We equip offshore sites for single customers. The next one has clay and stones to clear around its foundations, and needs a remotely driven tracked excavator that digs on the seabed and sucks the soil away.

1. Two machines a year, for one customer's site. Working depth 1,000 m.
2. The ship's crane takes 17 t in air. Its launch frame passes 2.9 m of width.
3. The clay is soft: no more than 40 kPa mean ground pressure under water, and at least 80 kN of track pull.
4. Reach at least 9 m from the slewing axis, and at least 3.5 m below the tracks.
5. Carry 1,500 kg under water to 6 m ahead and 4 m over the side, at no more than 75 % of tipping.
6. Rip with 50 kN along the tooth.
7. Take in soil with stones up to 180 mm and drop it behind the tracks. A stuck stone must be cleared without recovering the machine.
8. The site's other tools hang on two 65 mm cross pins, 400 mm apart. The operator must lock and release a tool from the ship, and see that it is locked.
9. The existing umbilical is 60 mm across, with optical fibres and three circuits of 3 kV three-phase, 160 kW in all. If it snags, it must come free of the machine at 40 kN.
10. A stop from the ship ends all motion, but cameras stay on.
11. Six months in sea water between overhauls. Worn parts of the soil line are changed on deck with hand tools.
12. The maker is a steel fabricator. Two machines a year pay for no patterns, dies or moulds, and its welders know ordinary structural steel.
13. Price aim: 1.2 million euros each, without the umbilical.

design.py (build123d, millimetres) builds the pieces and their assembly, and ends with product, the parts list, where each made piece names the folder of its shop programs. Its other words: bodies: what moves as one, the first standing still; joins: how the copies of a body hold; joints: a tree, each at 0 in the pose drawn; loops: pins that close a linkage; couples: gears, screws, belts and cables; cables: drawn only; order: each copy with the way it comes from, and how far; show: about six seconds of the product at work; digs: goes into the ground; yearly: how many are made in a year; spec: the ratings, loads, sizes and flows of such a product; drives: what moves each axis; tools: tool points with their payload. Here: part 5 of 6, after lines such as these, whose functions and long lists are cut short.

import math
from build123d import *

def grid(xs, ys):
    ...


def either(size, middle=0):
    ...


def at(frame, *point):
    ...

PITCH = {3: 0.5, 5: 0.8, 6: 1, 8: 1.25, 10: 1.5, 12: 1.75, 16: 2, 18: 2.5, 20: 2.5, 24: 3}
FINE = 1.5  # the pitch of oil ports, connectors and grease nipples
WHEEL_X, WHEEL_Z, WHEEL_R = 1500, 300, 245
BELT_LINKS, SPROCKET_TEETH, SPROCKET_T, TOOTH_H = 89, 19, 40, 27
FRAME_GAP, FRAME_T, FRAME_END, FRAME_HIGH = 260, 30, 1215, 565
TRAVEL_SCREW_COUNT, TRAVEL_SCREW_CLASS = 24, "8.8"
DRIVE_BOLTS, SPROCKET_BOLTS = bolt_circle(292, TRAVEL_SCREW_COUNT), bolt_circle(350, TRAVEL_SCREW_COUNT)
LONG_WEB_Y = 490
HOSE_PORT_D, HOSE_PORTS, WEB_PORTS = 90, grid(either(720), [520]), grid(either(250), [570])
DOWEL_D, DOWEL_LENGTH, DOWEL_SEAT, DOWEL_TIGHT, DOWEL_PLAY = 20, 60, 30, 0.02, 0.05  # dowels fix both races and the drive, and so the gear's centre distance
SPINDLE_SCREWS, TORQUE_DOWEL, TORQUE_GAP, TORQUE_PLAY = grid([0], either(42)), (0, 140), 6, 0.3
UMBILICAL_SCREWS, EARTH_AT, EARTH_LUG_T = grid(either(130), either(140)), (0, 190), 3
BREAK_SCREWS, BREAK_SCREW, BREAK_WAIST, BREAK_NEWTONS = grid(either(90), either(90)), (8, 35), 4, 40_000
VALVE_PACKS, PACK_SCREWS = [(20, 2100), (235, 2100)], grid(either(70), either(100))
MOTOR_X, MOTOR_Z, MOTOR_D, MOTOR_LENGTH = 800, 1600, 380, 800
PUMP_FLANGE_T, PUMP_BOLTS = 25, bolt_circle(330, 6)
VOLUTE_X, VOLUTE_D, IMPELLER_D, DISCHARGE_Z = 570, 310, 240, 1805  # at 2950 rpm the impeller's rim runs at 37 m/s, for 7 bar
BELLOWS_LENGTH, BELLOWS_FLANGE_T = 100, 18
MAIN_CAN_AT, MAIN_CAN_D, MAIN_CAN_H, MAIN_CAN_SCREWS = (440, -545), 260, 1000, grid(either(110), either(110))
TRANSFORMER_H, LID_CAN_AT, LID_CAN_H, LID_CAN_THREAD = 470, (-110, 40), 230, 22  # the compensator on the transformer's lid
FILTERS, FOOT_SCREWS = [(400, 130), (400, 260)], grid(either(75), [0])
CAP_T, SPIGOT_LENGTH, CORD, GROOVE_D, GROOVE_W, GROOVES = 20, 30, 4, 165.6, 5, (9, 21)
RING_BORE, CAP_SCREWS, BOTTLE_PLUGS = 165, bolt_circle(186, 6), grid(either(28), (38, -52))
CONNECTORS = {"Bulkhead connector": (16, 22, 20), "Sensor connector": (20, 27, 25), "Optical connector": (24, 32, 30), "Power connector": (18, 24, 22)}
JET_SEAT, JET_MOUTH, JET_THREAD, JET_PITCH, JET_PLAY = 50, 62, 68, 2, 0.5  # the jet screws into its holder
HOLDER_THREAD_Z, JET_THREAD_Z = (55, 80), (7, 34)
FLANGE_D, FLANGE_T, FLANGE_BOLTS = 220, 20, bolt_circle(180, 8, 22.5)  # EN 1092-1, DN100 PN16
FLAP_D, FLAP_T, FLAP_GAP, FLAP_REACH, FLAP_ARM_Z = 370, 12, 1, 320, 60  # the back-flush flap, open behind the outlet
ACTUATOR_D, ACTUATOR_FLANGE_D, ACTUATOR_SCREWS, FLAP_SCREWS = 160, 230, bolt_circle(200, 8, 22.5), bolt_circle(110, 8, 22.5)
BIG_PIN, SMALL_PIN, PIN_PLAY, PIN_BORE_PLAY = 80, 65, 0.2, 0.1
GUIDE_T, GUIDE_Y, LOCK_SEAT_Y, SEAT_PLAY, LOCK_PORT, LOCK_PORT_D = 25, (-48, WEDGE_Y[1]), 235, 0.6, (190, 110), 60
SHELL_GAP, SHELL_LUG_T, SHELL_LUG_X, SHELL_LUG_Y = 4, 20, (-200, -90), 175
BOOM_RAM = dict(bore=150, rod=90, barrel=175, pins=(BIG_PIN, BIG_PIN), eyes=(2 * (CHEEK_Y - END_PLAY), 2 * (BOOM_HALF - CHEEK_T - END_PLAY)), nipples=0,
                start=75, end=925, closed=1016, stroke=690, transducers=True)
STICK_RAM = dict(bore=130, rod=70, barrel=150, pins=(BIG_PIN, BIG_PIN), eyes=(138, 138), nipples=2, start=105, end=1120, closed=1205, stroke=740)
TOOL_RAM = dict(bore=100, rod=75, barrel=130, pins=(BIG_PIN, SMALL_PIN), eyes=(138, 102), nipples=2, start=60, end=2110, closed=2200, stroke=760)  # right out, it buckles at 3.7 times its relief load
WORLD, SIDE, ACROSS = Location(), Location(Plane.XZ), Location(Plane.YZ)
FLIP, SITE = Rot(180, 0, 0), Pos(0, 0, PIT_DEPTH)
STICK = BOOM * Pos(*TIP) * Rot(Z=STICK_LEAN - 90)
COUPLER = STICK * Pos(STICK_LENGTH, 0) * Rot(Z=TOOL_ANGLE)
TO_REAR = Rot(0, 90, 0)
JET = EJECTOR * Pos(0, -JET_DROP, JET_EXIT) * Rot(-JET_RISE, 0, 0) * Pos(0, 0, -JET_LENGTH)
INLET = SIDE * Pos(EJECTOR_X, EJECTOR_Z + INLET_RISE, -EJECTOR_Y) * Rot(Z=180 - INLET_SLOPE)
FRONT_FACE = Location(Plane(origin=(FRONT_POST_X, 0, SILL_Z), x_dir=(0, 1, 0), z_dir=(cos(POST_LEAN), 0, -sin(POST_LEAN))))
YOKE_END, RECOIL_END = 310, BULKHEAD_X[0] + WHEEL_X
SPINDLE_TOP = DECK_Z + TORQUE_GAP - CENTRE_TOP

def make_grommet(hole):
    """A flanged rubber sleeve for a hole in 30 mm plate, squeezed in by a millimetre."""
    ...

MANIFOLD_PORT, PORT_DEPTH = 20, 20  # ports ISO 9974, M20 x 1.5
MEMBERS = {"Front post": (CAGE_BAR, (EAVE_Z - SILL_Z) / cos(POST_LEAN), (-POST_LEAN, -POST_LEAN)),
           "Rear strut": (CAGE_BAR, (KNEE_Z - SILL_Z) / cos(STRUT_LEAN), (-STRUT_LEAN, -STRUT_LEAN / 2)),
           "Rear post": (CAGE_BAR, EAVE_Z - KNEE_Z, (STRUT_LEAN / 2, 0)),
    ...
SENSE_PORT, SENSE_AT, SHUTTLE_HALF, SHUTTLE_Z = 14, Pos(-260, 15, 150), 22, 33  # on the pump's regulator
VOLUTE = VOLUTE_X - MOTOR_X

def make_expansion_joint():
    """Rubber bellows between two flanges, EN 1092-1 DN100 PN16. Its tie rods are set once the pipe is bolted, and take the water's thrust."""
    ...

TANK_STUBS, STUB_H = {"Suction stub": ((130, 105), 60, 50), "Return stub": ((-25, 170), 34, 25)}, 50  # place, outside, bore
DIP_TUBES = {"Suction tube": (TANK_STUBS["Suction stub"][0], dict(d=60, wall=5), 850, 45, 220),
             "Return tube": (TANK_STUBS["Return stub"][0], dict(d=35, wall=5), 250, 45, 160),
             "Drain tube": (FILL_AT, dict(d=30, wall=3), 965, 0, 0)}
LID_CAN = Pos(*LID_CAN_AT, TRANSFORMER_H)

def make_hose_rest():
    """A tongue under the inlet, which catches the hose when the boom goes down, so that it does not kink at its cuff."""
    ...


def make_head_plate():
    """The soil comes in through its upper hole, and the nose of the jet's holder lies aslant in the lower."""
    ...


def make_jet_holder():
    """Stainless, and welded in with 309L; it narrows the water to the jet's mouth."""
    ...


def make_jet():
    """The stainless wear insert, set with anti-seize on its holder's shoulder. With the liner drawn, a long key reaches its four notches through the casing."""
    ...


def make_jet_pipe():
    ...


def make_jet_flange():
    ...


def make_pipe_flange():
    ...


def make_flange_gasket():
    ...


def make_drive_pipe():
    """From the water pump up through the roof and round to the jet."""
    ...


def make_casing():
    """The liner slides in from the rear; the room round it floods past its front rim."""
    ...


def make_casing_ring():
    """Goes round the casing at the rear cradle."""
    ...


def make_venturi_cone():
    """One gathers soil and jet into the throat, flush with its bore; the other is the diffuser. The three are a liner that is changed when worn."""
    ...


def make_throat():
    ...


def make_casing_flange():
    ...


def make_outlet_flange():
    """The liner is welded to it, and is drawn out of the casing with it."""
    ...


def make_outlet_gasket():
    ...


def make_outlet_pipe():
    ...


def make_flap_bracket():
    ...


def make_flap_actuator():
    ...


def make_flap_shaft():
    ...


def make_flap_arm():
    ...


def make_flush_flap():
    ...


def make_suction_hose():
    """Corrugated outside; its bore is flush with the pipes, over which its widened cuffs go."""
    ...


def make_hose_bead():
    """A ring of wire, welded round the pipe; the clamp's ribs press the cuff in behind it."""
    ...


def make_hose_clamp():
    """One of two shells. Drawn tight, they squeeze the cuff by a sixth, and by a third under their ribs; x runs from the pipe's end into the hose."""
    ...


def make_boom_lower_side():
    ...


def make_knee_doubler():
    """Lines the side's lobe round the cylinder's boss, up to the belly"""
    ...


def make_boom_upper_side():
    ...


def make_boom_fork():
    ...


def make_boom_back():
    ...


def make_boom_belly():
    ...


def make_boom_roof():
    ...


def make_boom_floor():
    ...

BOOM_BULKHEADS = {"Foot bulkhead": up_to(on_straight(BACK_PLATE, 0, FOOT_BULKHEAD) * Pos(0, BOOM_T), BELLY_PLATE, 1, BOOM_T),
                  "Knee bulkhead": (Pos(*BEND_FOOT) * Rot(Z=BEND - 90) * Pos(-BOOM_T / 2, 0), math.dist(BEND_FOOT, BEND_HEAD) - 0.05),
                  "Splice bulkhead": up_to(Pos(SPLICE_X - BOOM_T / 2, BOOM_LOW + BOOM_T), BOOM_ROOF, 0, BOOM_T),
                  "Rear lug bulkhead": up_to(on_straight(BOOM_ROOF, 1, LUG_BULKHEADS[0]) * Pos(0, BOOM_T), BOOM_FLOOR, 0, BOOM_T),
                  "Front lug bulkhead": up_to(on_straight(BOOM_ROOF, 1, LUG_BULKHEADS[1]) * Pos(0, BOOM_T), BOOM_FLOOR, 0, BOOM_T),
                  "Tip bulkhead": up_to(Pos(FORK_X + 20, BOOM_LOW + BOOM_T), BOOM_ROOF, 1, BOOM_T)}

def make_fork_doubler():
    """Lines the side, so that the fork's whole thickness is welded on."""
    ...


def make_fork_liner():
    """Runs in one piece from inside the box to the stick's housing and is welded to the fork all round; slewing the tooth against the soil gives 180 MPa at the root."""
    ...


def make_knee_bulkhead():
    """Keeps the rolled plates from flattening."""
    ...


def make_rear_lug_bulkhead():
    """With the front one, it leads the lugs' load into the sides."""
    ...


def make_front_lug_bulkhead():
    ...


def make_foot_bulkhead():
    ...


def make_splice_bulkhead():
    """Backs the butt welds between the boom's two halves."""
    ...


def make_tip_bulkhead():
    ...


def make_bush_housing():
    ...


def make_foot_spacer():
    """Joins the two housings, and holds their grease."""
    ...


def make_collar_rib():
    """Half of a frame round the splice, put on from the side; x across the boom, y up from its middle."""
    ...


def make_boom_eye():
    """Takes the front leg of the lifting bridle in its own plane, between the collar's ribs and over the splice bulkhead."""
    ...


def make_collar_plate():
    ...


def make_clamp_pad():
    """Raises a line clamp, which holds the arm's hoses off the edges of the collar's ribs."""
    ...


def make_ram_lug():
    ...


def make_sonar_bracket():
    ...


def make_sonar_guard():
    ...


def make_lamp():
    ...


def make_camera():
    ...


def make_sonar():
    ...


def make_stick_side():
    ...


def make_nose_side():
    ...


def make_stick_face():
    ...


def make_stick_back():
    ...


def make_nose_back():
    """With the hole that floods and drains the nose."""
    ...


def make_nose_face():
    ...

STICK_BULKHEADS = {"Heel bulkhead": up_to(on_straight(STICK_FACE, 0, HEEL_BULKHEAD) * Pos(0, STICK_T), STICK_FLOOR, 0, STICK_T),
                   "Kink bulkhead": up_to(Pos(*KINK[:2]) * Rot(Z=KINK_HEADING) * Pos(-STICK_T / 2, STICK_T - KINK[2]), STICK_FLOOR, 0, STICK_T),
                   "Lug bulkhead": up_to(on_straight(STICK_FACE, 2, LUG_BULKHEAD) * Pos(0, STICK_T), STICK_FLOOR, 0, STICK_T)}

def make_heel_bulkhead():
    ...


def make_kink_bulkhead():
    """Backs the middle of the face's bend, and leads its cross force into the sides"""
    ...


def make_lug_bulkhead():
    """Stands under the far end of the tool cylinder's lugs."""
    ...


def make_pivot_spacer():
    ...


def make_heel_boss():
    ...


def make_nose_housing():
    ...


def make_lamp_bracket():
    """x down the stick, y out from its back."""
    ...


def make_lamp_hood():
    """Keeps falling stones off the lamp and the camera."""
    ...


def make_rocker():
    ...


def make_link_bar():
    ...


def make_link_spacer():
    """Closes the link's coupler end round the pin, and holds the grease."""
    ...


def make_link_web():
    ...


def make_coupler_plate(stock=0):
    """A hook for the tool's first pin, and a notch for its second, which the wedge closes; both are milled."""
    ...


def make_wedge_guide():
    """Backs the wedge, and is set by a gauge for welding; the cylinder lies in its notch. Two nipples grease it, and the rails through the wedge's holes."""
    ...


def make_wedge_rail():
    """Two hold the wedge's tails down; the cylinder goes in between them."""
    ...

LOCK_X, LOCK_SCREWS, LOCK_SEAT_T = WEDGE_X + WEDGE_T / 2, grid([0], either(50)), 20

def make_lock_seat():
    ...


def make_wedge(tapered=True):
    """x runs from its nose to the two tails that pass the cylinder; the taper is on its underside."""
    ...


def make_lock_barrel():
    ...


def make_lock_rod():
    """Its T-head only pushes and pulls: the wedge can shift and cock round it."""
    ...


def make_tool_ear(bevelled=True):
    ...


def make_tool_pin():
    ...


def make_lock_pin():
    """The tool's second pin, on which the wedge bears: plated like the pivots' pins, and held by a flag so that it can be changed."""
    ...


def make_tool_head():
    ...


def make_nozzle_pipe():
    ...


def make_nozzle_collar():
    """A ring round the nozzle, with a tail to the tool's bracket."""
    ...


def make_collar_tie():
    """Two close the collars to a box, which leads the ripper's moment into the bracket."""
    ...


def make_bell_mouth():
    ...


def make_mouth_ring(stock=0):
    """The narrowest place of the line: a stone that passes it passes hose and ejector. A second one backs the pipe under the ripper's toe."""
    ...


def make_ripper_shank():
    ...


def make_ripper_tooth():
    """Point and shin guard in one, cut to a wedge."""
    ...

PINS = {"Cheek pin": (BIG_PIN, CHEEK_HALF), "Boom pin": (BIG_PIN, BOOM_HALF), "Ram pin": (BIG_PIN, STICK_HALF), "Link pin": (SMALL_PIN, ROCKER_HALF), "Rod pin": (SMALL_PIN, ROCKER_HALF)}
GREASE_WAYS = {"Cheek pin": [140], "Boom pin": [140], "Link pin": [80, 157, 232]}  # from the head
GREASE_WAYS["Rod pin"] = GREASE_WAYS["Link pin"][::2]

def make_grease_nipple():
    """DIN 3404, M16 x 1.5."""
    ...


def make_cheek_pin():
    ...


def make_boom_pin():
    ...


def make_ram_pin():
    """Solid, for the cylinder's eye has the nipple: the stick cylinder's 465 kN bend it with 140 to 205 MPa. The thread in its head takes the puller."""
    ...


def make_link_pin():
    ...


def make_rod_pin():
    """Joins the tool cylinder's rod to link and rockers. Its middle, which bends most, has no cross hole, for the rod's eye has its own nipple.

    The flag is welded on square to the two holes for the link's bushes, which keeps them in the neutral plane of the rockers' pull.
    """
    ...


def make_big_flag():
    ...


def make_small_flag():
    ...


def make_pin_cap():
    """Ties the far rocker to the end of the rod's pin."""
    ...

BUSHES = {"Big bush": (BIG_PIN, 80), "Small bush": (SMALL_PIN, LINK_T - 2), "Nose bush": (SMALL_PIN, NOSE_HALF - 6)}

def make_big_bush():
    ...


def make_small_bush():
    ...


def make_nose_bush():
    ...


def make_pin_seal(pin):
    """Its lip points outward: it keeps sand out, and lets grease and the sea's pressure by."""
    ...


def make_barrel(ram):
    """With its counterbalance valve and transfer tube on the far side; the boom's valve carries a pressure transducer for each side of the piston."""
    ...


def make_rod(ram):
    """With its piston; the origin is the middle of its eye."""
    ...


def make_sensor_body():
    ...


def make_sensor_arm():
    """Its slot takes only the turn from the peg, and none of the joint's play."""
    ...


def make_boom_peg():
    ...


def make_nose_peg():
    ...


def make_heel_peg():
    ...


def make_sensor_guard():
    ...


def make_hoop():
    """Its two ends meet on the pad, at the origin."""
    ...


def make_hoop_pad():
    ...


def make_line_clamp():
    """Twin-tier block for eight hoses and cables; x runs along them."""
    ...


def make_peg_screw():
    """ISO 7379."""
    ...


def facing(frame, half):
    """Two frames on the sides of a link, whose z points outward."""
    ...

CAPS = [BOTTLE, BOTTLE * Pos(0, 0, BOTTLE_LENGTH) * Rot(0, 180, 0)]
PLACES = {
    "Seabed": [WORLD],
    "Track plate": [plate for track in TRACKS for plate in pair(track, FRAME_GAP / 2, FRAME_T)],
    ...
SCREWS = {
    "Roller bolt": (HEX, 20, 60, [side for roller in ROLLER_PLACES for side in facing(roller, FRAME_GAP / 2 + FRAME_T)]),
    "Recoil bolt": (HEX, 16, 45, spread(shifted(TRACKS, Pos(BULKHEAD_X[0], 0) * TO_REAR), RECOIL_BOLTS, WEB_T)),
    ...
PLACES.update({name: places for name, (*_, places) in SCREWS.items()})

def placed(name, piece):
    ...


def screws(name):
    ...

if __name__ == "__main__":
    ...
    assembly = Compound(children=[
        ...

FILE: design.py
        *placed("Hose rest", make_hose_rest()),  # Hose rest
        *placed("Head plate", make_head_plate()),  # Head plate
        *placed("Jet holder", make_jet_holder()),  # Jet holder
        *placed("Jet", make_jet()),  # Jet
        *placed("Jet pipe", make_jet_pipe()),  # Jet pipe
        *placed("Jet flange", make_jet_flange()),  # Jet flange
        *placed("Flange gasket", make_flange_gasket()),  # Flange gasket
        *placed("Expansion joint", make_expansion_joint()),  # Expansion joint
        *placed("Pipe flange", make_pipe_flange()),  # Pipe flange
        *placed("Drive pipe", make_drive_pipe()),  # Drive pipe
        *placed("Casing", make_casing()),  # Casing
        *placed("Casing ring", make_casing_ring()),  # Casing ring
        *placed("Venturi cone", make_venturi_cone()),  # Venturi cone
        *placed("Throat", make_throat()),  # Throat
        *placed("Casing flange", make_casing_flange()),  # Casing flange
        *placed("Outlet gasket", make_outlet_gasket()),  # Outlet gasket
        *placed("Outlet flange", make_outlet_flange()),  # Outlet flange
        *placed("Outlet pipe", make_outlet_pipe()),  # Outlet pipe
        *placed("Flap bracket", make_flap_bracket()),  # Flap bracket
        *placed("Flap actuator", make_flap_actuator()),  # Flap actuator
        *placed("Flap shaft", make_flap_shaft()),  # Flap shaft
        *placed("Flap arm", make_flap_arm()),  # Flap arm
        *placed("Flush flap", make_flush_flap()),  # Flush flap
        *placed("Suction hose", make_suction_hose()),  # Suction hose
        *placed("Hose bead", make_hose_bead()),  # Hose bead
        *placed("Hose clamp", make_hose_clamp()),  # Hose clamp
        *placed("Boom lower side", make_boom_lower_side()),  # Boom lower side
        *placed("Boom upper side", make_boom_upper_side()),  # Boom upper side
        *placed("Boom fork", make_boom_fork()),  # Boom fork
        *placed("Boom back", make_boom_back()),  # Boom back
        *placed("Boom belly", make_boom_belly()),  # Boom belly
        *placed("Boom roof", make_boom_roof()),  # Boom roof
        *placed("Boom floor", make_boom_floor()),  # Boom floor
        *placed("Foot bulkhead", make_foot_bulkhead()),  # Foot bulkhead
        *placed("Knee bulkhead", make_knee_bulkhead()),  # Knee bulkhead
        *placed("Splice bulkhead", make_splice_bulkhead()),  # Splice bulkhead
        *placed("Rear lug bulkhead", make_rear_lug_bulkhead()),  # Rear lug bulkhead
        *placed("Front lug bulkhead", make_front_lug_bulkhead()),  # Front lug bulkhead
        *placed("Tip bulkhead", make_tip_bulkhead()),  # Tip bulkhead
        *placed("Fork doubler", make_fork_doubler()),  # Fork doubler
        *placed("Knee doubler", make_knee_doubler()),  # Knee doubler
        *placed("Fork liner", make_fork_liner()),  # Fork liner
        *placed("Bush housing", make_bush_housing()),  # Bush housing
        *placed("Foot spacer", make_foot_spacer()),  # Foot spacer
        *placed("Collar rib", make_collar_rib()),  # Collar rib
        *placed("Boom eye", make_boom_eye()),  # Boom eye
        *placed("Collar plate", make_collar_plate()),  # Collar plate
        *placed("Clamp pad", make_clamp_pad()),  # Clamp pad
        *placed("Ram lug", make_ram_lug()),  # Ram lug
        *placed("Sonar bracket", make_sonar_bracket()),  # Sonar bracket
        *placed("Sonar guard", make_sonar_guard()),  # Sonar guard
        *placed("Lamp", make_lamp()),  # Lamp
        *placed("Camera", make_camera()),  # Camera
        *placed("Sonar", make_sonar()),  # Sonar
        *placed("Stick side", make_stick_side()),  # Stick side
        *placed("Nose side", make_nose_side()),  # Nose side
        *placed("Stick face", make_stick_face()),  # Stick face
        *placed("Stick back", make_stick_back()),  # Stick back
        *placed("Nose back", make_nose_back()),  # Nose back
        *placed("Nose face", make_nose_face()),  # Nose face
        *placed("Heel bulkhead", make_heel_bulkhead()),  # Heel bulkhead
        *placed("Kink bulkhead", make_kink_bulkhead()),  # Kink bulkhead
        *placed("Lug bulkhead", make_lug_bulkhead()),  # Lug bulkhead
        *placed("Pivot spacer", make_pivot_spacer()),  # Pivot spacer
        *placed("Heel boss", make_heel_boss()),  # Heel boss
        *placed("Nose housing", make_nose_housing()),  # Nose housing
        *placed("Lamp bracket", make_lamp_bracket()),  # Lamp bracket
        *placed("Lamp hood", make_lamp_hood()),  # Lamp hood
        *placed("Rocker", make_rocker()),  # Rocker
        *placed("Link bar", make_link_bar()),  # Link bar
        *placed("Link spacer", make_link_spacer()),  # Link spacer
        *placed("Link web", make_link_web()),  # Link web
        *placed("Coupler plate", make_coupler_plate()),  # Coupler plate
        *placed("Wedge guide", make_wedge_guide()),  # Wedge guide
        *placed("Wedge rail", make_wedge_rail()),  # Wedge rail
        *placed("Lock seat", make_lock_seat()),  # Lock seat
        *placed("Wedge", make_wedge()),  # Wedge
        *placed("Coupler grommet", make_grommet(LOCK_PORT_D)),  # Coupler grommet
        *placed("Lock barrel", make_lock_barrel()),  # Lock barrel
        *placed("Lock rod", make_lock_rod()),  # Lock rod
        *placed("Tool ear", make_tool_ear()),  # Tool ear
        *placed("Tool pin", make_tool_pin()),  # Tool pin
        *placed("Lock pin", make_lock_pin()),  # Lock pin
        *placed("Tool head", make_tool_head()),  # Tool head
        *placed("Nozzle pipe", make_nozzle_pipe()),  # Nozzle pipe
        *placed("Nozzle collar", make_nozzle_collar()),  # Nozzle collar
        *placed("Collar tie", make_collar_tie()),  # Collar tie
        *placed("Mouth ring", make_mouth_ring()),  # Mouth ring
        *placed("Bell mouth", make_bell_mouth()),  # Bell mouth
        *placed("Ripper shank", make_ripper_shank()),  # Ripper shank
        *placed("Ripper tooth", make_ripper_tooth()),  # Ripper tooth
        *placed("Cheek pin", make_cheek_pin()),  # Cheek pin
        *placed("Boom pin", make_boom_pin()),  # Boom pin
        *placed("Ram pin", make_ram_pin()),  # Ram pin
        *placed("Link pin", make_link_pin()),  # Link pin
        *placed("Rod pin", make_rod_pin()),  # Rod pin
        *placed("Grease nipple", make_grease_nipple()),  # Grease nipple
        *placed("Big flag", make_big_flag()),  # Big flag
        *placed("Small flag", make_small_flag()),  # Small flag
        *placed("Pin cap", make_pin_cap()),  # Pin cap
        *placed("Big bush", make_big_bush()),  # Big bush
        *placed("Nose bush", make_nose_bush()),  # Nose bush
        *placed("Small bush", make_small_bush()),  # Small bush
        *placed("Big seal", make_pin_seal(BIG_PIN)),  # Big seal
        *placed("Small seal", make_pin_seal(SMALL_PIN)),  # Small seal
        *placed("Boom barrel", make_barrel(BOOM_RAM)),  # Boom barrel
        *placed("Boom rod", make_rod(BOOM_RAM)),  # Boom rod
        *placed("Stick barrel", make_barrel(STICK_RAM)),  # Stick barrel
        *placed("Stick rod", make_rod(STICK_RAM)),  # Stick rod
        *placed("Tool barrel", make_barrel(TOOL_RAM)),  # Tool barrel
        *placed("Tool rod", make_rod(TOOL_RAM)),  # Tool rod
        *placed("Sensor body", make_sensor_body()),  # Sensor body
        *placed("Sensor arm", make_sensor_arm()),  # Sensor arm
        *placed("Sensor guard", make_sensor_guard()),  # Sensor guard
        *placed("Boom peg", make_boom_peg()),  # Boom peg
        *placed("Nose peg", make_nose_peg()),  # Nose peg
        *placed("Heel peg", make_heel_peg()),  # Heel peg
        *placed("Peg screw", make_peg_screw()),  # Peg screw
        *placed("Hoop pad", make_hoop_pad()),  # Hoop pad
        *placed("Hoop", make_hoop()),  # Hoop
        *placed("Line clamp", make_line_clamp()),  # Line clamp
        *screws("Roller bolt"),  # Roller bolt
        *screws("Recoil bolt"),  # Recoil bolt
        *screws("Drive screw"),  # Drive screw
        *screws("Duct screw"),  # Duct screw
        *screws("Adjuster screw"),  # Adjuster screw
        *screws("Sprocket screw"),  # Sprocket screw
        *screws("Beam screw"),  # Beam screw
        *screws("Union screw"),  # Union screw
        *screws("Inner race screw"),  # Inner race screw
        *screws("Outer race bolt"),  # Outer race bolt
        *screws("Slew drive screw"),  # Slew drive screw
        *screws("Torque screw"),  # Torque screw
        *screws("Anode screw"),  # Anode screw
        *screws("Cover screw"),  # Cover screw
        *screws("Access screw"),  # Access screw
        *screws("Junction screw"),  # Junction screw
        *screws("Manifold screw"),  # Manifold screw
        *screws("Cage bolt"),  # Cage bolt
        *screws("Panel screw"),  # Panel screw
        *screws("Fitting screw"),  # Fitting screw
        *screws("Pump bolt"),  # Pump bolt
        *screws("Motor screw"),  # Motor screw
        *screws("Tank bolt"),  # Tank bolt
        *screws("Lid screw"),  # Lid screw
        *screws("Transformer screw"),  # Transformer screw
        *screws("Foot screw"),  # Foot screw
        *screws("Pack screw"),  # Pack screw
        *screws("Umbilical screw"),  # Umbilical screw
        *screws("Earth screw"),  # Earth screw
        *screws("Floodlight screw"),  # Floodlight screw
        *screws("Cap screw"),  # Cap screw
        *screws("Bottle anode screw"),  # Bottle anode screw
        *screws("Chassis screw"),  # Chassis screw
        *screws("Board screw"),  # Board screw
        *screws("Multiplexer screw"),  # Multiplexer screw
        *screws("Saddle screw"),  # Saddle screw
        *screws("Pinch screw"),  # Pinch screw
        *screws("Platform screw"),  # Platform screw
        *screws("Bellows bolt"),  # Bellows bolt
        *screws("Flange bolt"),  # Flange bolt
        *screws("Outlet screw"),  # Outlet screw
        *screws("Flap screw"),  # Flap screw
        *screws("Flap arm screw"),  # Flap arm screw
        *screws("Shell screw"),  # Shell screw
        *screws("Flag bolt"),  # Flag bolt
        *screws("Pin end bolt"),  # Pin end bolt
        *screws("Pin plug"),  # Pin plug
        *screws("Guard screw"),  # Guard screw
        *screws("Unit screw"),  # Unit screw
        *screws("Pad screw"),  # Pad screw
        *screws("Clamp screw"),  # Clamp screw
        *screws("Lock screw"),  # Lock screw
    ])


# ---------------------------------------------------------------- The product
def named(*names):
    """Copies by name: "Cheek" is all of them, "Cheek-2" one, "Cheek:near" their first half, "Cheek:3-5" the third to the fifth."""
    found = []
    for name in names:
        piece, _, which = name.partition(":")
        if piece not in PLACES:
            found.append(name)
            continue
        count = len(PLACES[piece])
        first, last = {"": (1, count), "near": (1, count // 2), "far": (count // 2 + 1, count)}.get(which) or map(int, which.split("-"))
        found += [f"{piece}-{k}" for k in range(first, last + 1)]
    return found


def on_side(side, *names):
    return named(*[f"{name}:{side}" for name in names])


def place_of(copy):
    piece, _, number = copy.rpartition("-")
    return PLACES[piece][int(number) - 1]


def point(frame, *where):
    return [round(value, 3) for value in at(SITE * frame, *(where or (0, 0, 0)))]


def way(frame, *direction):
    return [round(a - b, 6) + 0 for a, b in zip(at(frame, *direction), frame.position)]


UP, DOWN, FRONT, REAR, NEAR, FAR = [0, 0, 1], [0, 0, -1], [-1, 0, 0], [1, 0, 0], [0, -1, 0], [0, 1, 0]
SIDES = {"near": NEAR, "far": FAR}
STEEL, STAINLESS, ALUMINIUM = "structural steel S355", "stainless steel 316", "aluminium 6061-T6"
WHITE, BLACK, YELLOW, GREY = "white paint", "black paint", "#d9b910 paint", "grey paint"

MADE = {
    (STEEL, BLACK): ["Track plate", "Roller rail", "Track web", "Track bulkhead", "Motor plate", "Adjuster cover", "Motor duct", "Duct peg", "Duct cover",
                     "Belly plate", "Long web", "Front panel", "Side panel", "Nozzle pipe", "Collar tie"],
    (STEEL, WHITE): [
        "Front web", "Rear web", "Centre top", "Leg plate", "Pedestal half", "Ring seat", "Front side beam", "Rear side beam", "Beam cap",
        "Deck", "Access cover", "Cheek", "Cheek cover", "Nose floor", "Nose web", "Nose lid", "Pin boss", "Tail beam", "Machinery floor", "Mast rib", "Mast foot", "Lifting mast", "Mast cap", "Lifting eye",
        "Anchor post", "Anchor cap", "Lamp post", "Bottle shelf", "Torque plate",
        "Near sill", "Far sill", *MEMBERS, "Umbilical plate", "Valve bracket", "Header", "Head gusset",
        "Platform", "Front prop", "Rear prop", "Cradle", "Inlet pipe", "Hose stop", "Hose rest", "Head plate", "Jet pipe", "Jet flange", "Pipe flange",
        "Casing", "Casing ring", "Venturi cone", "Casing flange", "Outlet flange", "Outlet pipe", "Flap bracket", "Flap arm", "Flush flap",
        "Boom lower side", "Boom upper side", "Boom fork", "Boom back", "Boom belly", "Boom roof", "Boom floor", *BOOM_BULKHEADS, "Fork doubler", "Knee doubler", "Fork liner", "Bush housing", "Foot spacer",
        "Collar rib", "Boom eye", "Collar plate", "Clamp pad", "Ram lug", "Sonar bracket", "Sonar guard", "Boom peg",
        "Stick side", "Nose side", "Stick face", "Stick back", "Nose back", "Nose face", *STICK_BULKHEADS, "Pivot spacer", "Heel boss", "Nose housing", "Lamp bracket", "Lamp hood", "Nose peg", "Heel peg",
        "Rocker", "Link bar", "Link web", "Coupler plate", "Wedge guide", "Wedge rail", "Lock seat", "Tool ear", "Tool pin", "Tool head", "Sensor guard",
        "Link spacer", "Big flag", "Small flag", "Pin cap"],
    ("mild steel S235", WHITE): ["Drive pipe", "Hose bead"],
    (STEEL, "dark grey paint"): ["Foot gusset"],
    (STEEL, YELLOW): ["Nozzle collar", "Bell mouth"],
    ("wear steel 450 HB", YELLOW): ["Ripper tooth"],
    ("wear steel 450 HB", BLACK): ["Sprocket", "Ripper shank", "Mouth ring", "Throat"],
    (STAINLESS, "stainless steel"): ["Tank base", "Tank shell", "Tank rim", "Tank lid", *DIP_TUBES, "Manifold", "Jet holder", "Jet", "Hoop", "Hoop pad"],
    ("alloy steel 42CrMo4", "chrome"): ["Wedge", "Lock pin", *PINS],
    ("rubber NBR", "black rubber"): ["Tank gasket"],
    ("rubber EPDM", "black rubber"): ["Outlet gasket"],
    (ALUMINIUM, "aluminium"): ["Bottle tube", "Front cap", "Rear cap"],
    ("aluminium 5052-H32", "aluminium"): ["Chassis"],
    ("phosphor bronze", "bronze"): list(BUSHES),
    ("acetal (POM)", "white plastic"): ["Bottle saddle"],
    ("FR4", "green plastic"): ["Controller board"],
}

# Bought units: what they are sold as, finish, and the kilograms of each part
BOUGHT = [
    ("endless rubber track 600 wide, steel-cored", "black rubber", {"Track": 750}),
    ("subsea track roller 150, oil-filled, with compensating diaphragm plug", BLACK, {"Roller axle": 5, "Roller shell": 14}),
    ("subsea front idler 490 with compensating diaphragm plug, recoil spring and grease adjuster", BLACK, {"Idler wheel": 60, "Idler yoke": 35, "Grease adjuster": 20, "Recoil spring": 35}),
    ("travel drive: piston motor with brake and planetary gearbox 51:1, 13 kNm, with compensation port", BLACK, {
        "Travel spindle": 45, "Travel end block": 10, "Travel valve plate": 1, "Travel swash plate": 5, "Travel rotor": 14, "Travel carrier": 5,
        "Fast travel planet": 2.4, "Slow travel planet": 2.8, "Travel hub": 55, "Travel cover": 12, "Hub bearing": 3.5, "Face seal": 2}),
    ("four-point slewing ring bearing 1200, inner teeth m10 z90, with lip seals", GREY, {"Slew inner race": 140, "Slew outer race": 140, "Slew balls": 12}),
    ("slew drive: piston motor with brake and planetary gearbox 20:1, pinion m10 z15, with compensation ports", WHITE, {
        "Slew gear case": 55, "Slew motor case": 35, "Slew valve plate": 1, "Slew swash plate": 5, "Slew rotor": 14, "Slew carrier": 9, "Slew pinion": 30, "Fast slew planet": 1.8, "Slow slew planet": 2.3}),
    ("seven-way rotary union 350 bar with slip rings and absolute encoder 24 V", GREY, {"Union body": 28, "Union spindle": 35}),
    ("oil-filled subsea motor 3 kV 75 kW, four-pole, with winding sensors", GREY, {"Motor case": 380, "Motor rotor": 180}),
    ("oil-filled subsea motor 3 kV 75 kW, two-pole, with winding sensors", GREY, {"Water motor case": 380, "Water motor rotor": 180}),
    ("centrifugal sea-water pump, 4800 L/min at 7 bar and 2950 rpm", GREY, {"Water pump": 110, "Impeller": 20}),
    ("rubber expansion joint DN100 PN16 with steel flanges and tie rods", GREY, {"Expansion joint": 12}),
    # The regulator holds flow times pressure to 53 kW of oil, 60 kW or 388 N m at the shaft: 158 L/min up to 201 bar, 91 L/min at 350
    ("load-sensing piston pump 107 cm3, 350 bar, with 60 kW constant-power regulator, on a bell housing", GREY, {"Oil pump": 90, "Oil pump rotor": 20}),
    ("oil-filled transformer 3 kV to 110 V, 10 kVA, with fused 24 V 40 A rectifier", WHITE, {"Transformer": 300}),
    ("oil filter 10 micron, 420 bar", GREY, {"Oil filter": 16}),
    ("subsea valve pack, load-sensing proportional valves with drivers, 24 V 4 A, RS-485", GREY, {"Valve pack": 55}),
    ("oil-filled umbilical termination box 3 kV for three circuits, with fibre splices", "stainless steel", {"Termination box": 60}),
    ("oil-filled junction box for lamps and sensors, with keyed plugs", GREY, {"Junction box": 7}),
    ("bend restrictor for 60 mm umbilical, moulded on a flanged steel armour socket", "black rubber", {"Bend restrictor": 5, "Restrictor flange": 23}),
    ("pourable epoxy socketing resin", "#8a8f7a plastic", {"Armour cone": 0.5}),
    ("break screw M8 x 35, A4-80, waisted to part at 10 kN", "stainless steel", {"Break screw": 0.02}),
    ("pressure compensator 2.5 L, 0.5 bar", "#3a4044 plastic", {"Compensator": 5}),
    ("pressure compensator 27 L, 0.5 bar, port DN32, with level sensor 24 V", GREY, {"Main compensator": 45}),
    ("pressure compensator 5 L, 0.5 bar", GREY, {"Transformer compensator": 15}),
    ("tank relief valve 1 bar with bleed screw, M20x1.5", "stainless steel", {"Relief valve": 0.25}),
    ("load-sense shuttle valve 420 bar, M14x1.5", "stainless steel", {"Shuttle valve": 0.15}),
    ("flat-face quick coupling M20x1.5", "stainless steel", {"Fill coupling": 0.2}),
    ("housing relief valve 0.7 bar with vacuum port, M16", "aluminium", {"Vent valve": 0.04}),
    ("subsea pressure gauge 150", "#3a4044 plastic", {"Pressure gauge": 2.5}),
    ("depth, heading and tilt sensor 24 V 12 W", GREY, {"Navigator": 6}),
    ("subsea LED floodlight 24 V 60 W", WHITE, {"Floodlight": 2.5}),
    ("subsea LED lamp 24 V 40 W", WHITE, {"Lamp": 1.5}),
    ("subsea camera 24 V 6 W", WHITE, {"Camera": 1.5}),
    ("3D sonar head 24 V 70 W", WHITE, {"Sonar": 9}),
    ("subsea absolute angle encoder 24 V with slotted lever", "stainless steel", {"Sensor body": 0.9, "Sensor arm": 0.4}),
    ("shoulder screw ISO 7379 10 x 16, M8", "stainless steel", {"Peg screw": 0.025}),
    ("fibre multiplexer 24 V 8 W for video, Ethernet and RS-485", "black plastic", {"Multiplexer": 0.3}),
    ("wet-mate bulkhead connector M16x1.5, keyed, 8 contacts, 15 A", "black plastic", {"Bulkhead connector": 0.1}),
    ("wet-mate bulkhead connector M20x1.5, keyed, 4 contacts of 15 A and 12 for Ethernet, video and RS-485", "black plastic", {"Sensor connector": 0.15}),
    ("dry-mate hybrid optical bulkhead connector M24x1.5, keyed, 4 single-mode fibres with bend-insensitive pigtails and 2 contacts", "stainless steel", {"Optical connector": 0.3}),
    ("wet-mate power bulkhead connector M18x1.5, keyed, 2 contacts, 50 A", "black plastic", {"Power connector": 0.12}),
    ("hose adapter M20x1.5 with captive seal, ISO 9974", "stainless steel", {"Hose adapter": 0.15}),
    ("weld-on hose stub DN50", "stainless steel", {"Suction stub": 0.35}),
    ("weld-on hose stub DN32", "stainless steel", {"Compensator stub": 0.23}),
    ("weld-on hose stub DN25", "stainless steel", {"Return stub": 0.17}),
    ("full-face gasket EN 1514-1 DN100 PN16, EPDM, 3 thick", "black rubber", {"Flange gasket": 0.1}),
    ("tinned copper cable lug 25 mm2, M10", "copper", {"Earth lug": 0.02}),
    ("button-head grease nipple DIN 3404 M16x1.5", "stainless steel", {"Grease nipple": 0.04}),
    ("rubber sleeve grommet 90", "black rubber", {"Web grommet": 0.06}),
    ("rubber sleeve grommet 60", "black rubber", {"Coupler grommet": 0.04}),
    ("twin-tier hose clamp block", "black plastic", {"Line clamp": 0.4}),
    ("pin dust seal 80 x 90 x 4, polyurethane", "black rubber", {"Big seal": 0.005}),
    ("pin dust seal 65 x 75 x 4, polyurethane", "black rubber", {"Small seal": 0.004}),
    ("pourable epoxy resin chocking compound", "#c8642a plastic", {"Inner bed": 1.5, "Outer bed": 1.9}),
    # Twelve give 42 000 Ah and 6 A: a year of immersion at the 5 A that bare and scoured steel ask
    ("aluminium anode 150 x 50", "aluminium", {"Anode": 2.05}),
    ("zinc anode 70 x 18", "zinc steel", {"Bottle anode": 0.4}),
    ("helix-reinforced suction hose DN250 with soft cuffs for 270 pipe", "#3f538c rubber", {"Suction hose": 200}),
    ("shell of a ribbed hose clamp DN250", WHITE, {"Hose clamp": 14}),
    ("helical rotary actuator 180 degrees, 2500 N m, with counterbalance valve set to 3300 N m", WHITE, {"Flap actuator": 28, "Flap shaft": 17}),
    ("hydraulic cylinder 150/90 x 690, 350 bar, with sealed eyes, counterbalance valve and two pressure transducers 24 V", WHITE, {"Boom barrel": 100, "Boom rod": 75}),
    ("hydraulic cylinder 130/70 x 740, 350 bar, with sealed eyes, their grease nipples and counterbalance valve", WHITE, {"Stick barrel": 66, "Stick rod": 42}),
    ("hydraulic cylinder 100/75 x 760, 350 bar, with sealed eyes, their grease nipples and counterbalance valve", WHITE, {"Tool barrel": 104, "Tool rod": 40}),
    ("hydraulic cylinder 40/25 x 90, 350 bar, with locking spring, check valve and position sensor 24 V", GREY, {"Lock barrel": 2.2, "Lock rod": 0.9}),
]


def tapped(size, z0, z1, places=((0, 0),), frame=WORLD, male=False, pitch=None):
    return [{"male": male, "d": size, "pitch": pitch or PITCH[size], "from": at(frame, x, y, z0), "to": at(frame, x, y, z1)} for x, y in places]

THREADS = {
    "Roller axle": [thread for end in facing(WORLD, FRAME_GAP / 2) for thread in tapped(20, 0, -35, frame=end)],
    "Grease adjuster": tapped(16, RECOIL_END, RECOIL_END - 32, grid(either(55), [0]), TO_REAR),
    "Travel spindle": tapped(16, -FRAME_GAP / 2, 30 - FRAME_GAP / 2, DRIVE_BOLTS),
    "Travel hub": tapped(16, -SPROCKET_T / 2, -SPROCKET_T / 2 - 25, SPROCKET_BOLTS),
    "Union spindle": tapped(12, 0, -25, SPINDLE_SCREWS, Pos(0, 0, SPINDLE_TOP)),
    "Motor case": tapped(16, 0, 30, PUMP_BOLTS, ACROSS),
    "Water motor case": tapped(16, 0, 30, PUMP_BOLTS, ACROSS),
    "Expansion joint": tapped(16, BELLOWS_LENGTH, BELLOWS_LENGTH - BELLOWS_FLANGE_T, FLANGE_BOLTS),
    "Jet holder": tapped(JET_THREAD, *HOLDER_THREAD_Z[::-1], pitch=JET_PITCH),
    "Jet": tapped(JET_THREAD, *JET_THREAD_Z, male=True, pitch=JET_PITCH),
    "Flap shaft": tapped(16, FLAP_ARM_Z, FLAP_ARM_Z - 25, FLAP_SCREWS),
    "Hose clamp": tapped(12, SHELL_GAP / 2, SHELL_GAP / 2 + SHELL_LUG_T, grid(SHELL_LUG_X, [-SHELL_LUG_Y])),
    "Water pump": tapped(16, 0, -25, FLANGE_BOLTS, Pos(VOLUTE, 0, DISCHARGE_Z - MOTOR_Z)),
    "Transformer": tapped(12, 0, -LID_CAN_THREAD, MAIN_CAN_SCREWS, LID_CAN),
    "Valve pack": tapped(12, 0, 22, PACK_SCREWS),
    "Termination box": tapped(16, 0, -28, UMBILICAL_SCREWS),
    "Break screw": tapped(BREAK_SCREW[0], -15, -BREAK_SCREW[1], male=True),
    "Floodlight": tapped(8, 0, -18, FOOT_SCREWS),
    "Multiplexer": tapped(3, 0, -8, grid(either(55), [0])),
    **{name: tapped(thread, 0, -20, male=True, pitch=FINE) for name, (thread, _, _) in CONNECTORS.items()},
    "Hose adapter": tapped(MANIFOLD_PORT, 0, -14, male=True, pitch=FINE),
    "Relief valve": tapped(MANIFOLD_PORT, 0, -14, male=True, pitch=FINE),
    "Shuttle valve": tapped(SENSE_PORT, 0, -14, male=True, pitch=FINE),
    "Oil pump": tapped(SENSE_PORT, 0, -18, frame=SENSE_AT, pitch=FINE),
    "Fill coupling": tapped(MANIFOLD_PORT, 0, -14, male=True, pitch=FINE),
    "Vent valve": tapped(16, 0, -14, male=True),
    "Grease nipple": tapped(16, 0, -8, male=True, pitch=FINE),
    "Sensor body": tapped(16, 0, -20, male=True),
    "Peg screw": tapped(8, 0, -13, male=True),
    "Lock barrel": tapped(12, 0, 20, LOCK_SCREWS),
}

PIECES = {name: {"folder": name.lower().replace(" ", "_"), "material": material, "finish": finish} for (material, finish), names in MADE.items() for name in names}
PIECES.update({name: {"bought": unit, "finish": finish, "grams": round(1000 * kg)} for unit, finish, parts in BOUGHT for name, kg in parts.items()})
PIECES.update({name: {"bought": f"{standard} M{size}x{length}", "finish": "stainless steel"} for name, (standard, size, length, _) in SCREWS.items()})
PIECES.update({"O-ring": {"bought": f"ORING {RING_BORE}x{CORD}"}, "Standoff": {"bought": "STANDOFF M3x8"}, "Dowel": {"bought": f"ISO2338 {DOWEL_D}x{DOWEL_LENGTH}"}})
for name in ("Drive screw", "Sprocket screw"):
    PIECES[name].update(bought=f"{PIECES[name]['bought']}-{TRAVEL_SCREW_CLASS}", finish="zinc flake steel")
for name, threads in THREADS.items():
    PIECES[name]["threads"] = threads
for name in ("Track", "Suction hose", "Bend restrictor", "Web grommet", "Coupler grommet", "Big seal", "Small seal"):
    PIECES[name]["material"] = "rubber"
for name in ("Slew inner race", "Slew outer race", "Slew pinion"):
    PIECES[name]["material"] = "alloy steel 42CrMo4"
for name in ("Boom rod", "Stick rod", "Tool rod", "Lock rod"):
    PIECES[name]["finish"] = "chrome"
for name in (*TANK_STUBS, "Compensator stub"):
    PIECES[name]["material"] = STAINLESS
PIECES["Restrictor flange"].update(material=STAINLESS, finish="stainless steel")
for name in ("Inner bed", "Outer bed", "Armour cone"):
    PIECES[name]["material"] = "epoxy"
PIECES["Flange gasket"]["material"] = "rubber EPDM"
PIECES["Hoop pad"]["finish"] = "grey steel"
PIECES["Seabed"] = {"bought": "seabed at the edge of the pit", "material": "clay", "finish": "#3f5650 plastic", "prop": True}

# The order of assembly. Each step also notes the joins that are made at it; all welds are MAG, or TIG on stainless.
# Butt welds get their bevels from the welder's grinder, and the pieces are drawn square-edged
# Every screw is set with thread locker, and the roller axles and the anchor caps are shimmed to the welded frames
JOINS = []


def put(names, source=None, travel=400, **joined):
    moved = named(*names.split(", ")) if isinstance(names, str) else names
    JOINS.extend([copy, other, kind] for kind, others in joined.items() for copy in moved for other in named(*others.split(", ")))
    return {"put": moved, "from": source, "travel": travel} if source else {"put": moved}


def sink(*names, together=99, further=0):
    """Screws and the like, each along its own z; those that point one way go in together."""
    by_way = {}
    for copy in named(*names):
        by_way.setdefault(tuple(way(place_of(copy), 0, 0, 1)), []).append(copy)
    piece = names[0].partition(":")[0]
    travel = further + (sum(SCREWS[piece][1:3]) if piece in SCREWS else 40)
    return [put(copies[k:k + together], list(source), travel) for source, copies in by_way.items() for k in range(0, len(copies), together)]


def group(name, *steps):
    return {"group": name, "steps": list(steps)}


def track_frame(side):
    k = list(SIDES).index(side) + 1
    inner, outer, web, bulkheads = f"Track plate-{k + 1}", f"Track plate-{3 * k - 2}", f"Track web-{k}", f"Track bulkhead:{side}"
    inward, pegs = [-part for part in SIDES[side]], on_side(side, "Duct peg")
    return group(f"{side} track frame", put(inner), put(web, UP, weld=inner), put(bulkheads, DOWN, weld=f"{inner}, {web}"),
                 put(outer, SIDES[side], weld=f"{web}, {bulkheads}"), *[put(plate.replace("Track plate", "Roller rail"), DOWN, 150, weld=plate) for plate in (inner, outer)],
                 put(f"Motor plate-{k}", REAR, weld=inner),
                 put(f"Motor duct-{k}", inward, weld=f"{inner}, Motor plate-{k}"), put(pegs[0], inward, weld=inner), put(pegs[1:], inward, weld=f"Motor plate-{k}"))


def side_beam_steps(side, name, cap):
    beam, = on_side(side, name)
    caps = on_side(side, "Beam cap")[cap:cap + 2]
    return [group(f"{side} {name.lower()}", put(beam), put(caps[0], FRONT, 50, weld=beam), put(caps[1], REAR, 50, weld=beam)), put(f"@{side} {name.lower()}", SIDES[side], 200)]


IDLER, TRAVEL_DRIVE, SLEW_RING, SLEW_GEAR = (list(parts) for _, _, parts in BOUGHT[2:6])


def running_gear(side):
    rollers = [copy for copy in on_side(side, "Roller axle", "Roller shell")]
    lower = [copy for copy in rollers if place_of(copy).position.Z < WHEEL_Z]
    return [put(on_side(side, *IDLER), FRONT, 1000), *sink(f"Recoil bolt:{side}"),
            put(lower, DOWN, 200), put([copy for copy in rollers if copy not in lower], UP, 200), *sink(f"Roller bolt:{side}"),
            put(on_side(side, *TRAVEL_DRIVE), SIDES[side], 500), *sink(f"Drive screw:{side}", together=3, further=200),
            put(f"Duct cover:{side}", [-part for part in SIDES[side]], 100), *sink(f"Duct screw:{side}"),
            put(f"Sprocket:{side}", SIDES[side], 300), *sink(f"Sprocket screw:{side}"),
            {"put": on_side(side, "Track"), "in_place": "wound"},  # it is endless: levered on from the side with the idler drawn back, then tensioned through the hand hole
            *sink(f"Adjuster cover:{side}"), *sink(f"Adjuster screw:{side}"),
            *side_beam_steps(side, "Front side beam", 0), *side_beam_steps(side, "Rear side beam", 2), *sink(f"Beam screw:{side}")]


UNDERCARRIAGE = [
    put("Belly plate"),
    put("Long web", UP, weld="Belly plate"),
    put("Front web", FRONT, weld="Belly plate, Long web"),
    put("Rear web", REAR, weld="Belly plate, Long web"),
    put("Centre top", UP, weld="Front web, Rear web, Long web"),
    put("Pedestal half-1", UP, weld="Centre top"),
    put("Pedestal half-2", UP, weld="Centre top, Pedestal half-1"),
    put("Ring seat", UP, weld="Pedestal half"),
    track_frame("near"), put("@near track frame", NEAR),
    track_frame("far"), put("@far track frame", FAR),
    put("Leg plate-1", UP, 100, weld="Centre top, Front web, Rear web, Track plate-2"),
    put("Leg plate-2", UP, 100, weld="Centre top, Front web, Rear web, Track plate-3"),
    put("Web grommet:1-2", REAR, 50, press="Rear web"),
    *running_gear("near"), *running_gear("far"),
    *sink("Anode:1-4"), *sink("Anode screw:1-4"),
    *[{**put(f"Web grommet-{k + 2}", press=f"Long web-{k}"), "path": [[0, -50 * y, 0], [-WEB_PORTS[1][0], (50 - LONG_WEB_Y) * y, 0], [0, 0, -300]]} for k, (_, y, _) in enumerate(SIDES.values(), 1)],
    put("Dowel:1-2", UP, 60, press="Ring seat"), put(named(*SLEW_RING), UP),
    {**put("Inner bed", glue="Ring seat"), "in_place": "poured"}, *sink("Inner race screw"),
]
JOINS += [[track, "Seabed-1", "rests"] for track in named("Track")]
JOINS += [[plate, web, "weld"] for plate in named("Track plate:2-3") for web in named("Belly plate", "Front web", "Rear web")]


def each_side(*rows):
    """The same steps for the near and the far half: piece, where it comes from, and what of that side it is welded to."""
    return [put(f"{name}-{k}", source or out, 300, weld=", ".join(other if other[-1].isdigit() else f"{other}-{k}" for other in others.split(", ")))
            for name, source, others in rows for k, out in enumerate(SIDES.values(), 1)]


OUTSIDE = None
DECK = group(
    "deck", put("Deck"), put("Nose floor", UP, weld="Deck"), put("Nose web", UP, weld="Nose floor"),
    put("Cheek", UP, weld="Deck, Nose floor, Nose web"), put("Nose lid", UP, weld="Cheek"),
    put("Pin boss-1, Pin boss-3", NEAR, weld="Cheek-1"), put("Pin boss-2, Pin boss-4", FAR, weld="Cheek-2"), *each_side(("Tail beam", REAR, "Cheek")),
    put("Machinery floor", UP, weld="Cheek, Tail beam"), put("Mast rib", UP, weld="Cheek"), put("Mast foot", UP, weld="Cheek, Mast rib"),
    put("Lifting mast", UP, weld="Mast foot"), put("Mast cap", UP, weld="Lifting mast"), put("Lifting eye", UP, weld="Mast cap"),
    put("Anchor post", UP, weld="Machinery floor"), *each_side(("Anchor cap", UP, "Anchor post")),
    put("Lamp post", UP, weld="Nose lid"), put("Bottle shelf", UP, weld="Lamp post"),
    put("Dowel:3-4", DOWN, 60, press="Deck"), put("Dowel:5-7", UP, 60, press="Deck"))

CAGE = group(
    "cage", put("Near sill"), put("Front post-1", UP, weld="Near sill"), put("Front post-3", UP, weld="Near sill"), put("Rear strut-1", UP, weld="Near sill"),
    put("Rear post-1", UP, weld="Rear strut-1"), put("Eave beam-1", UP, weld="Front post-1, Rear post-1"),
    put("Cross beam-1", UP, weld="Eave beam-1, Front post-3"), put("Cross beam-2", UP, weld="Eave beam-1"), put("Eave beam-2", FAR, weld="Cross beam"),
    put("Front post-2", DOWN, weld="Eave beam-2"), put("Rear post-2", DOWN, weld="Eave beam-2"), put("Rear strut-2", DOWN, weld="Rear post-2"),
    put("Far sill", DOWN, weld="Front post-2, Rear strut-2"),
    put("Roof front", UP, weld="Cross beam-1"), put("Roof beam-1", UP, weld="Roof front, Eave beam-1"), put("Roof beam-2", UP, weld="Roof front, Cross beam-2"),
    put("Header", FRONT, weld="Front post-1, Front post-3, Cross beam-1"), put("Head gusset", FRONT, weld="Front post-3, Cross beam-1"), put("Foot gusset", FRONT, weld="Front post-1, Near sill"),
    put("Valve bracket", DOWN, weld="Cross beam-1"),
    *each_side(("Low rail", REAR, "Rear post"), ("Low rack post", UP, "Low rail"), ("Middle rail", REAR, "Rear post, Low rack post"), ("High rack post", UP, "Middle rail"),
               ("Rack brace", UP, "Middle rail"), ("Top rail", REAR, "Rear post, High rack post, Rack brace")),
    put("Cross rail-1", UP, 100, weld="Low rail"), put("Cross rail:2-4", UP, weld="Top rail"), put("Umbilical plate", UP, weld="Cross rail:3-4"),
    put("Front panel", way(FRONT_FACE, 0, 0, 1), 100), *sink("Panel screw:1-4"),
    {**put("Side panel"), "path": [[150, 0, 0], [0, 200, 0], [0, 0, -1300]]}, *sink("Panel screw:5-8"),
    put("Compensator, Pressure gauge", NEAR, 200), *sink("Fitting screw"),
    put("Valve pack", REAR, 100), *sink("Pack screw"),
    put("Termination box", DOWN, 300), *sink("Umbilical screw:1-4"), put("Earth lug", UP, 50), *sink("Earth screw"))

INWARD = way(CAPS[1], 0, 0, 1)
BOTTLE_STEPS = [
    group("chassis", put("Chassis"), put("Standoff", UP, 20, press="Chassis")),
    group("rear cap", put("Rear cap"), put("O-ring:3-4", INWARD, 40), *sink(*CONNECTORS), put("@chassis", INWARD, 40), *sink("Chassis screw"),
          put("Multiplexer", DOWN, 5), *sink("Multiplexer screw"), put("Controller board", UP, 20), *sink("Board screw")),
    group("front cap", put("Front cap"), put("O-ring:1-2", REAR, 40), *sink("Vent valve", "Bottle anode"), *sink("Bottle anode screw")),
    group("bottle", put("Bottle tube"), put("Bottle saddle", FRONT, 300, clamp="Bottle tube"), *sink("Pinch screw"), put("@front cap", FRONT, 60), put("@rear cap", REAR, 300), *sink("Cap screw")),
    put("@bottle", UP, 30), *sink("Saddle screw"),
]

EJECTOR_STEPS = [
    group("drive pipe", put("Drive pipe"), put("Pipe flange-1", DOWN, 40, weld="Drive pipe"), put("Pipe flange-2", REAR, 40, weld="Drive pipe")),
    put("@drive pipe", UP, 700), *sink("Flange bolt:1-8", together=1), put("Flange gasket", REAR, 100),
    group("jet", put("Jet pipe"), put("Jet holder", REAR, weld="Jet pipe"), put("Rear prop", FRONT, 800, weld="Jet pipe"), put("Front prop", FRONT, weld="Jet pipe"), put("Jet flange", FRONT, weld="Jet pipe")),
    group("inlet", put("Inlet pipe"), put("Hose stop", way(INLET, 1, 0, 0), weld="Inlet pipe"), put("Hose bead:1-2", way(INLET, 1, 0, 0), weld="Inlet pipe"),
          put("Hose rest", DOWN, 100, weld="Hose stop")),
    group("ejector", put("Head plate"), put("@jet", way(JET, 0, 0, -1)), put("@inlet", UP),
          put("Casing", REAR, weld="Head plate"), put("Casing ring", REAR, weld="Casing"), put("Casing flange", REAR, weld="Casing"),
          put("Cradle-1", DOWN, weld="Casing"), put("Cradle-2", DOWN, weld="Casing, Casing ring"), put("Platform", DOWN, weld="Cradle, Front prop, Rear prop")),
    put("@ejector", REAR, 100), *sink("Platform screw"),
    {**put("Flange bolt-9"), "path": [[-56, 0, 0], [0, 300, 0], [0, 0, 600]]}, *sink("Flange bolt:10-16", together=1),
    put("Jet", way(JET, 0, 0, 1), 1650),
    group("liner", put("Throat"), put("Venturi cone-1", FRONT, weld="Throat"), put("Venturi cone-2", REAR, weld="Throat")),
    group("outlet", put("Outlet flange"), put("@liner", FRONT, 100), put("Outlet pipe", REAR, weld="Outlet flange"), put("Flap bracket", FAR, weld="Outlet pipe")),
    put("Outlet gasket", REAR, 100), put("@outlet", REAR, 1550), *sink("Outlet screw"),
    put("Flap actuator, Flap shaft", UP), *sink("Flap screw"),
    group("flap", put("Flap arm"), put("Flush flap", REAR, weld="Flap arm")), put("@flap", UP), *sink("Flap arm screw"),
]
JOINS += [["Jet holder-1", "Head plate-1", "weld"], ["Venturi cone-2", "Outlet flange-1", "weld"]] + [["Inlet pipe-1", other, "weld"] for other in named("Head plate", "Front prop", "Rear prop")]


def pump_set(k, motor, pump, rotor):
    JOINS.append([f"{rotor}-1", f"{motor} rotor-1", "press"])  # a keyed transition fit, which is drawn on and pulled off
    return [group(f"pump set {k}", put(f"{motor} case, {motor} rotor"), put(f"{pump}, {rotor}", FRONT, 150), *sink(f"Pump bolt:{6 * k - 5}-{6 * k}", together=1)), put(f"@pump set {k}", UP)]


UPPER = [
    DECK, put("@deck", UP, 600), {**put("Outer bed", glue="Deck"), "in_place": "poured"}, *sink("Outer race bolt", together=3),
    put("Union body, Union spindle", DOWN, 850), *sink("Union screw"),
    {**put("Torque plate"), "path": [[0, 0, 230], [-80, 0, 0], [0, 0, 400]]}, *sink("Torque screw"),
    put(named(*SLEW_GEAR), UP, 700), *sink("Slew drive screw"),
    put("Cheek cover-1", NEAR, 50), put("Cheek cover-2", FAR, 50), *sink("Cover screw"), put("Access cover", UP, 50), *sink("Access screw"),
    *sink("Anode:5-9"), *sink("Anode screw:5-9"),
    put("Oil filter, Navigator, Main compensator", UP), *sink("Foot screw:1-10"),
    *pump_set(1, "Water motor", "Water pump", "Impeller"), *pump_set(2, "Motor", "Oil pump", "Oil pump rotor"), *sink("Motor screw"), *sink("Shuttle valve"),
    put("Expansion joint", UP), *sink("Bellows bolt", together=1),
    put("Transformer", UP), *sink("Transformer screw"), put("Transformer compensator", UP), *sink("Foot screw:11-14"),
    group("tank top", put("Tank rim"), put(named(*TANK_STUBS), UP, weld="Tank rim"), put(named(*DIP_TUBES), DOWN, weld="Tank rim")),
    group("tank", put("Tank base"), put("Tank shell", UP, weld="Tank base"), put("@tank top", UP, 1000), *sink("Hose adapter:17-19", "Fill coupling")),
    put("@tank", UP), *sink("Tank bolt"),
    group("manifold", put("Manifold"), *sink("Hose adapter:1-16")), put("@manifold", UP), *sink("Manifold screw"),
    put("Junction box", FAR, 100), *sink("Junction screw"),
    put("Floodlight", FRONT, 100), *sink("Floodlight screw"),
    CAGE, put("@cage", UP, 1600), *sink("Cage bolt", together=1), *sink("Umbilical screw:5-8"),
    *BOTTLE_STEPS, *EJECTOR_STEPS,
    group("tank lid", put("Tank lid"), put("Compensator stub", UP, weld="Tank lid"), *sink("Relief valve")),
    *[{**put(name), "path": [[0, 0, 100], [1000, 0, 0], [0, -600, 0]]} for name in ("Tank gasket", "@tank lid", *named("Lid screw"))],
    group("armour socket", put("Restrictor flange, Bend restrictor"), {**put("Armour cone", glue="Restrictor flange"), "in_place": "poured"}),
    put("@armour socket", UP, 100), *sink("Break screw"),
]
JOINS.append(["Tank rim-1", "Tank shell-1", "weld"])


def bushes(name, housings, seals):
    """Pressed into housings that are bored after welding; a seal goes into each."""
    return [put(copy, way(place_of(bush), 0, 0, -1), 120, press=seat) for bush, housing, seal in zip(named(name), named(housings), named(seals)) for copy, seat in ((bush, housing), (seal, bush))]


def hoop(k):
    return [group(f"hoop {k}", put(f"Hoop pad-{k}"), put(f"Hoop-{k}", NEAR, weld=f"Hoop pad-{k}")), put(f"@hoop {k}", NEAR), *sink(f"Pad screw:{4 * k - 3}-{4 * k}")]


BOOM_BOX, LUG_PLATES = "Boom back, Boom belly, Foot bulkhead, Bush housing-1", "Rear lug bulkhead, Front lug bulkhead"
BOOM_STEPS = group(
    "boom", put("Boom lower side-2"), put("Boom upper side-2", FRONT, weld="Boom lower side-2"),
    put("Bush housing-2", FAR, weld="Boom lower side-2"), put("Foot spacer", NEAR, weld="Bush housing-2"), put("Bush housing-1", NEAR, weld="Foot spacer"),
    put("Boom back", NEAR, weld="Boom lower side-2, Bush housing:1-2"), put("Boom belly", NEAR, weld="Boom lower side-2, Bush housing:1-2"),
    put("Foot bulkhead, Knee bulkhead", NEAR, weld="Boom lower side-2, Boom back, Boom belly"),
    put("Boom roof", NEAR, weld="Boom upper side-2, Boom back"), put("Boom floor", NEAR, weld="Boom upper side-2, Boom belly"),
    put("Splice bulkhead", NEAR, weld="Boom roof, Boom floor"), put(LUG_PLATES, NEAR, weld="Boom upper side-2, Boom roof, Boom floor"),
    put("Fork doubler-2", NEAR, weld="Boom upper side-2, Boom roof, Boom floor"), put("Fork liner-2", NEAR, weld="Boom roof, Boom floor"),
    put("Tip bulkhead", NEAR, weld="Fork liner-2, Boom roof, Boom floor"),
    put("Fork liner-1", NEAR, weld="Boom roof, Boom floor, Tip bulkhead"), put("Fork doubler-1", NEAR, weld="Boom roof, Boom floor"),
    put("Boom lower side-1", NEAR, weld=BOOM_BOX), put("Boom upper side-1", NEAR, weld="Boom lower side-1, Boom roof, Boom floor, Fork doubler-1"),
    put("Boom fork-1", FRONT, weld="Boom upper side-1, Fork doubler-1, Fork liner-1"), put("Boom fork-2", FRONT, weld="Boom upper side-2, Fork doubler-2, Fork liner-2"),
    put("Knee doubler-1", FAR, 100, weld="Boom lower side-1, Boom belly"), put("Knee doubler-2", NEAR, 100, weld="Boom lower side-2, Boom belly"),
    put("Pin boss-5", NEAR, weld="Boom lower side-1, Knee doubler-1"), put("Pin boss-6", FAR, weld="Boom lower side-2, Knee doubler-2"),
    put("Pin boss-7", NEAR, weld="Boom fork-1"), put("Pin boss-8", FAR, weld="Boom fork-2"),
    put("Collar rib-1", NEAR, weld="Boom lower side-1"), put("Collar rib-2", NEAR, weld="Boom upper side-1"), put("Collar rib-3", FAR, weld="Boom lower side-2"), put("Collar rib-4", FAR, weld="Boom upper side-2"),
    put("Collar plate-1", NEAR, weld="Collar rib:near, Boom lower side-1, Boom upper side-1"), put("Collar plate-2", FAR, weld="Collar rib:far, Boom lower side-2, Boom upper side-2"),
    put("Clamp pad", FAR, weld="Collar plate-2"), put("Boom eye", UP, weld="Collar rib:near, Boom back, Boom roof"),
    put("Ram lug:1-2", UP, weld="Boom roof"), put("Sonar bracket, Sonar guard", DOWN, weld="Boom floor"), put("Boom peg", FAR, weld="Boom lower side-2"),
    *bushes("Big bush:1-2", "Bush housing:1-2", "Big seal:1-2"),
    put("Lamp-1, Camera-1", NEAR, 15), put("Sonar", FAR, 100), *sink("Unit screw:1-2", "Unit screw:5-6", "Unit screw:9-10"),
    *sink("Line clamp:1-4", "Line clamp-8", "Anode:10-11"), *sink("Clamp screw:1-4", "Clamp screw-8"), *sink("Anode screw:10-11"), *hoop(1))

STICK_OUT, STICK_IN, STICK_DOWN = way(STICK, 0, -1, 0), way(STICK, 0, 1, 0), way(STICK, 1, 0, 0)
STICK_STEPS = group(
    "stick", put("Stick side-2"), put("Nose side-2", STICK_DOWN, weld="Stick side-2"),
    put("Nose housing-2, Nose housing-4", FAR, weld="Nose side-2"), put("Nose housing-1", NEAR, weld="Nose housing-2"), put("Nose housing-3", NEAR, weld="Nose housing-4"),
    put("Bush housing-4", FAR, weld="Stick side-2"), put("Pivot spacer", NEAR, weld="Bush housing-4"), put("Bush housing-3", NEAR, weld="Pivot spacer"),
    put("Stick face", NEAR, weld="Stick side-2"), put("Stick back", NEAR, weld="Stick side-2, Bush housing:3-4"), put(named(*STICK_BULKHEADS), NEAR, weld="Stick side-2, Stick face, Stick back"),
    put("Nose face", NEAR, weld="Nose side-2, Stick face, Nose housing:3-4"), put("Nose back", NEAR, weld="Nose side-2, Stick back, Nose housing:3-4"),
    put("Stick side-1", NEAR, weld="Stick face, Stick back, Heel bulkhead, Kink bulkhead, Lug bulkhead, Bush housing-3"),
    put("Nose side-1", NEAR, weld="Stick side-1, Nose face, Nose back, Nose housing-1, Nose housing-3"),
    *each_side(("Heel boss", OUTSIDE, "Stick side")),
    put("Ram lug:3-4", STICK_OUT, weld="Stick face"), put("Lamp bracket", STICK_IN, weld="Stick back"), put("Lamp hood", STICK_IN, weld="Stick back, Lamp bracket"),
    put("Nose peg", FAR, weld="Nose side-2"), put("Heel peg", FAR, weld="Stick side-2"),
    *bushes("Big bush:3-4", "Bush housing:3-4", "Big seal:3-4"), *bushes("Nose bush", "Nose housing", "Small seal:1-4"),
    put("Lamp-2", NEAR, 100), put("Camera-2", FAR, 100), *sink("Unit screw:3-4", "Unit screw:7-8"),
    *sink("Line clamp:5-7", "Anode-12"), *sink("Clamp screw:5-7"), *sink("Anode screw:12-12"))


PIVOT_PINS = named("Cheek pin", "Boom pin", "Ram pin", "Link pin-1", "Rod pin", "Link pin:2-3")  # in the order of their flags


def nipple_of(number):
    """The grease nipple in a pin's head, if it has one."""
    pin, greased = PIVOT_PINS[number - 1], sorted(named(*GREASE_WAYS), key=PIVOT_PINS.index)
    return [f"Grease nipple-{greased.index(pin) + 1}"] if pin in greased else []


def pinned(number):
    """A pin with its welded flag, the flag's bolt and the grease nipple."""
    pin, flag_plate = PIVOT_PINS[number - 1], named("Big flag", "Small flag")[number - 1]
    head = way(place_of(pin), 0, 0, 1)
    return [group(f"pin {number}", put(pin), put(flag_plate, head, 40, weld=pin)), put(f"@pin {number}", head, 450),
            *sink(f"Flag bolt:{number}-{number}"), *[put(nipple, head, 40) for nipple in nipple_of(number)]]


NOZZLE_OUT = way(COUPLER, 1, 0, 0)
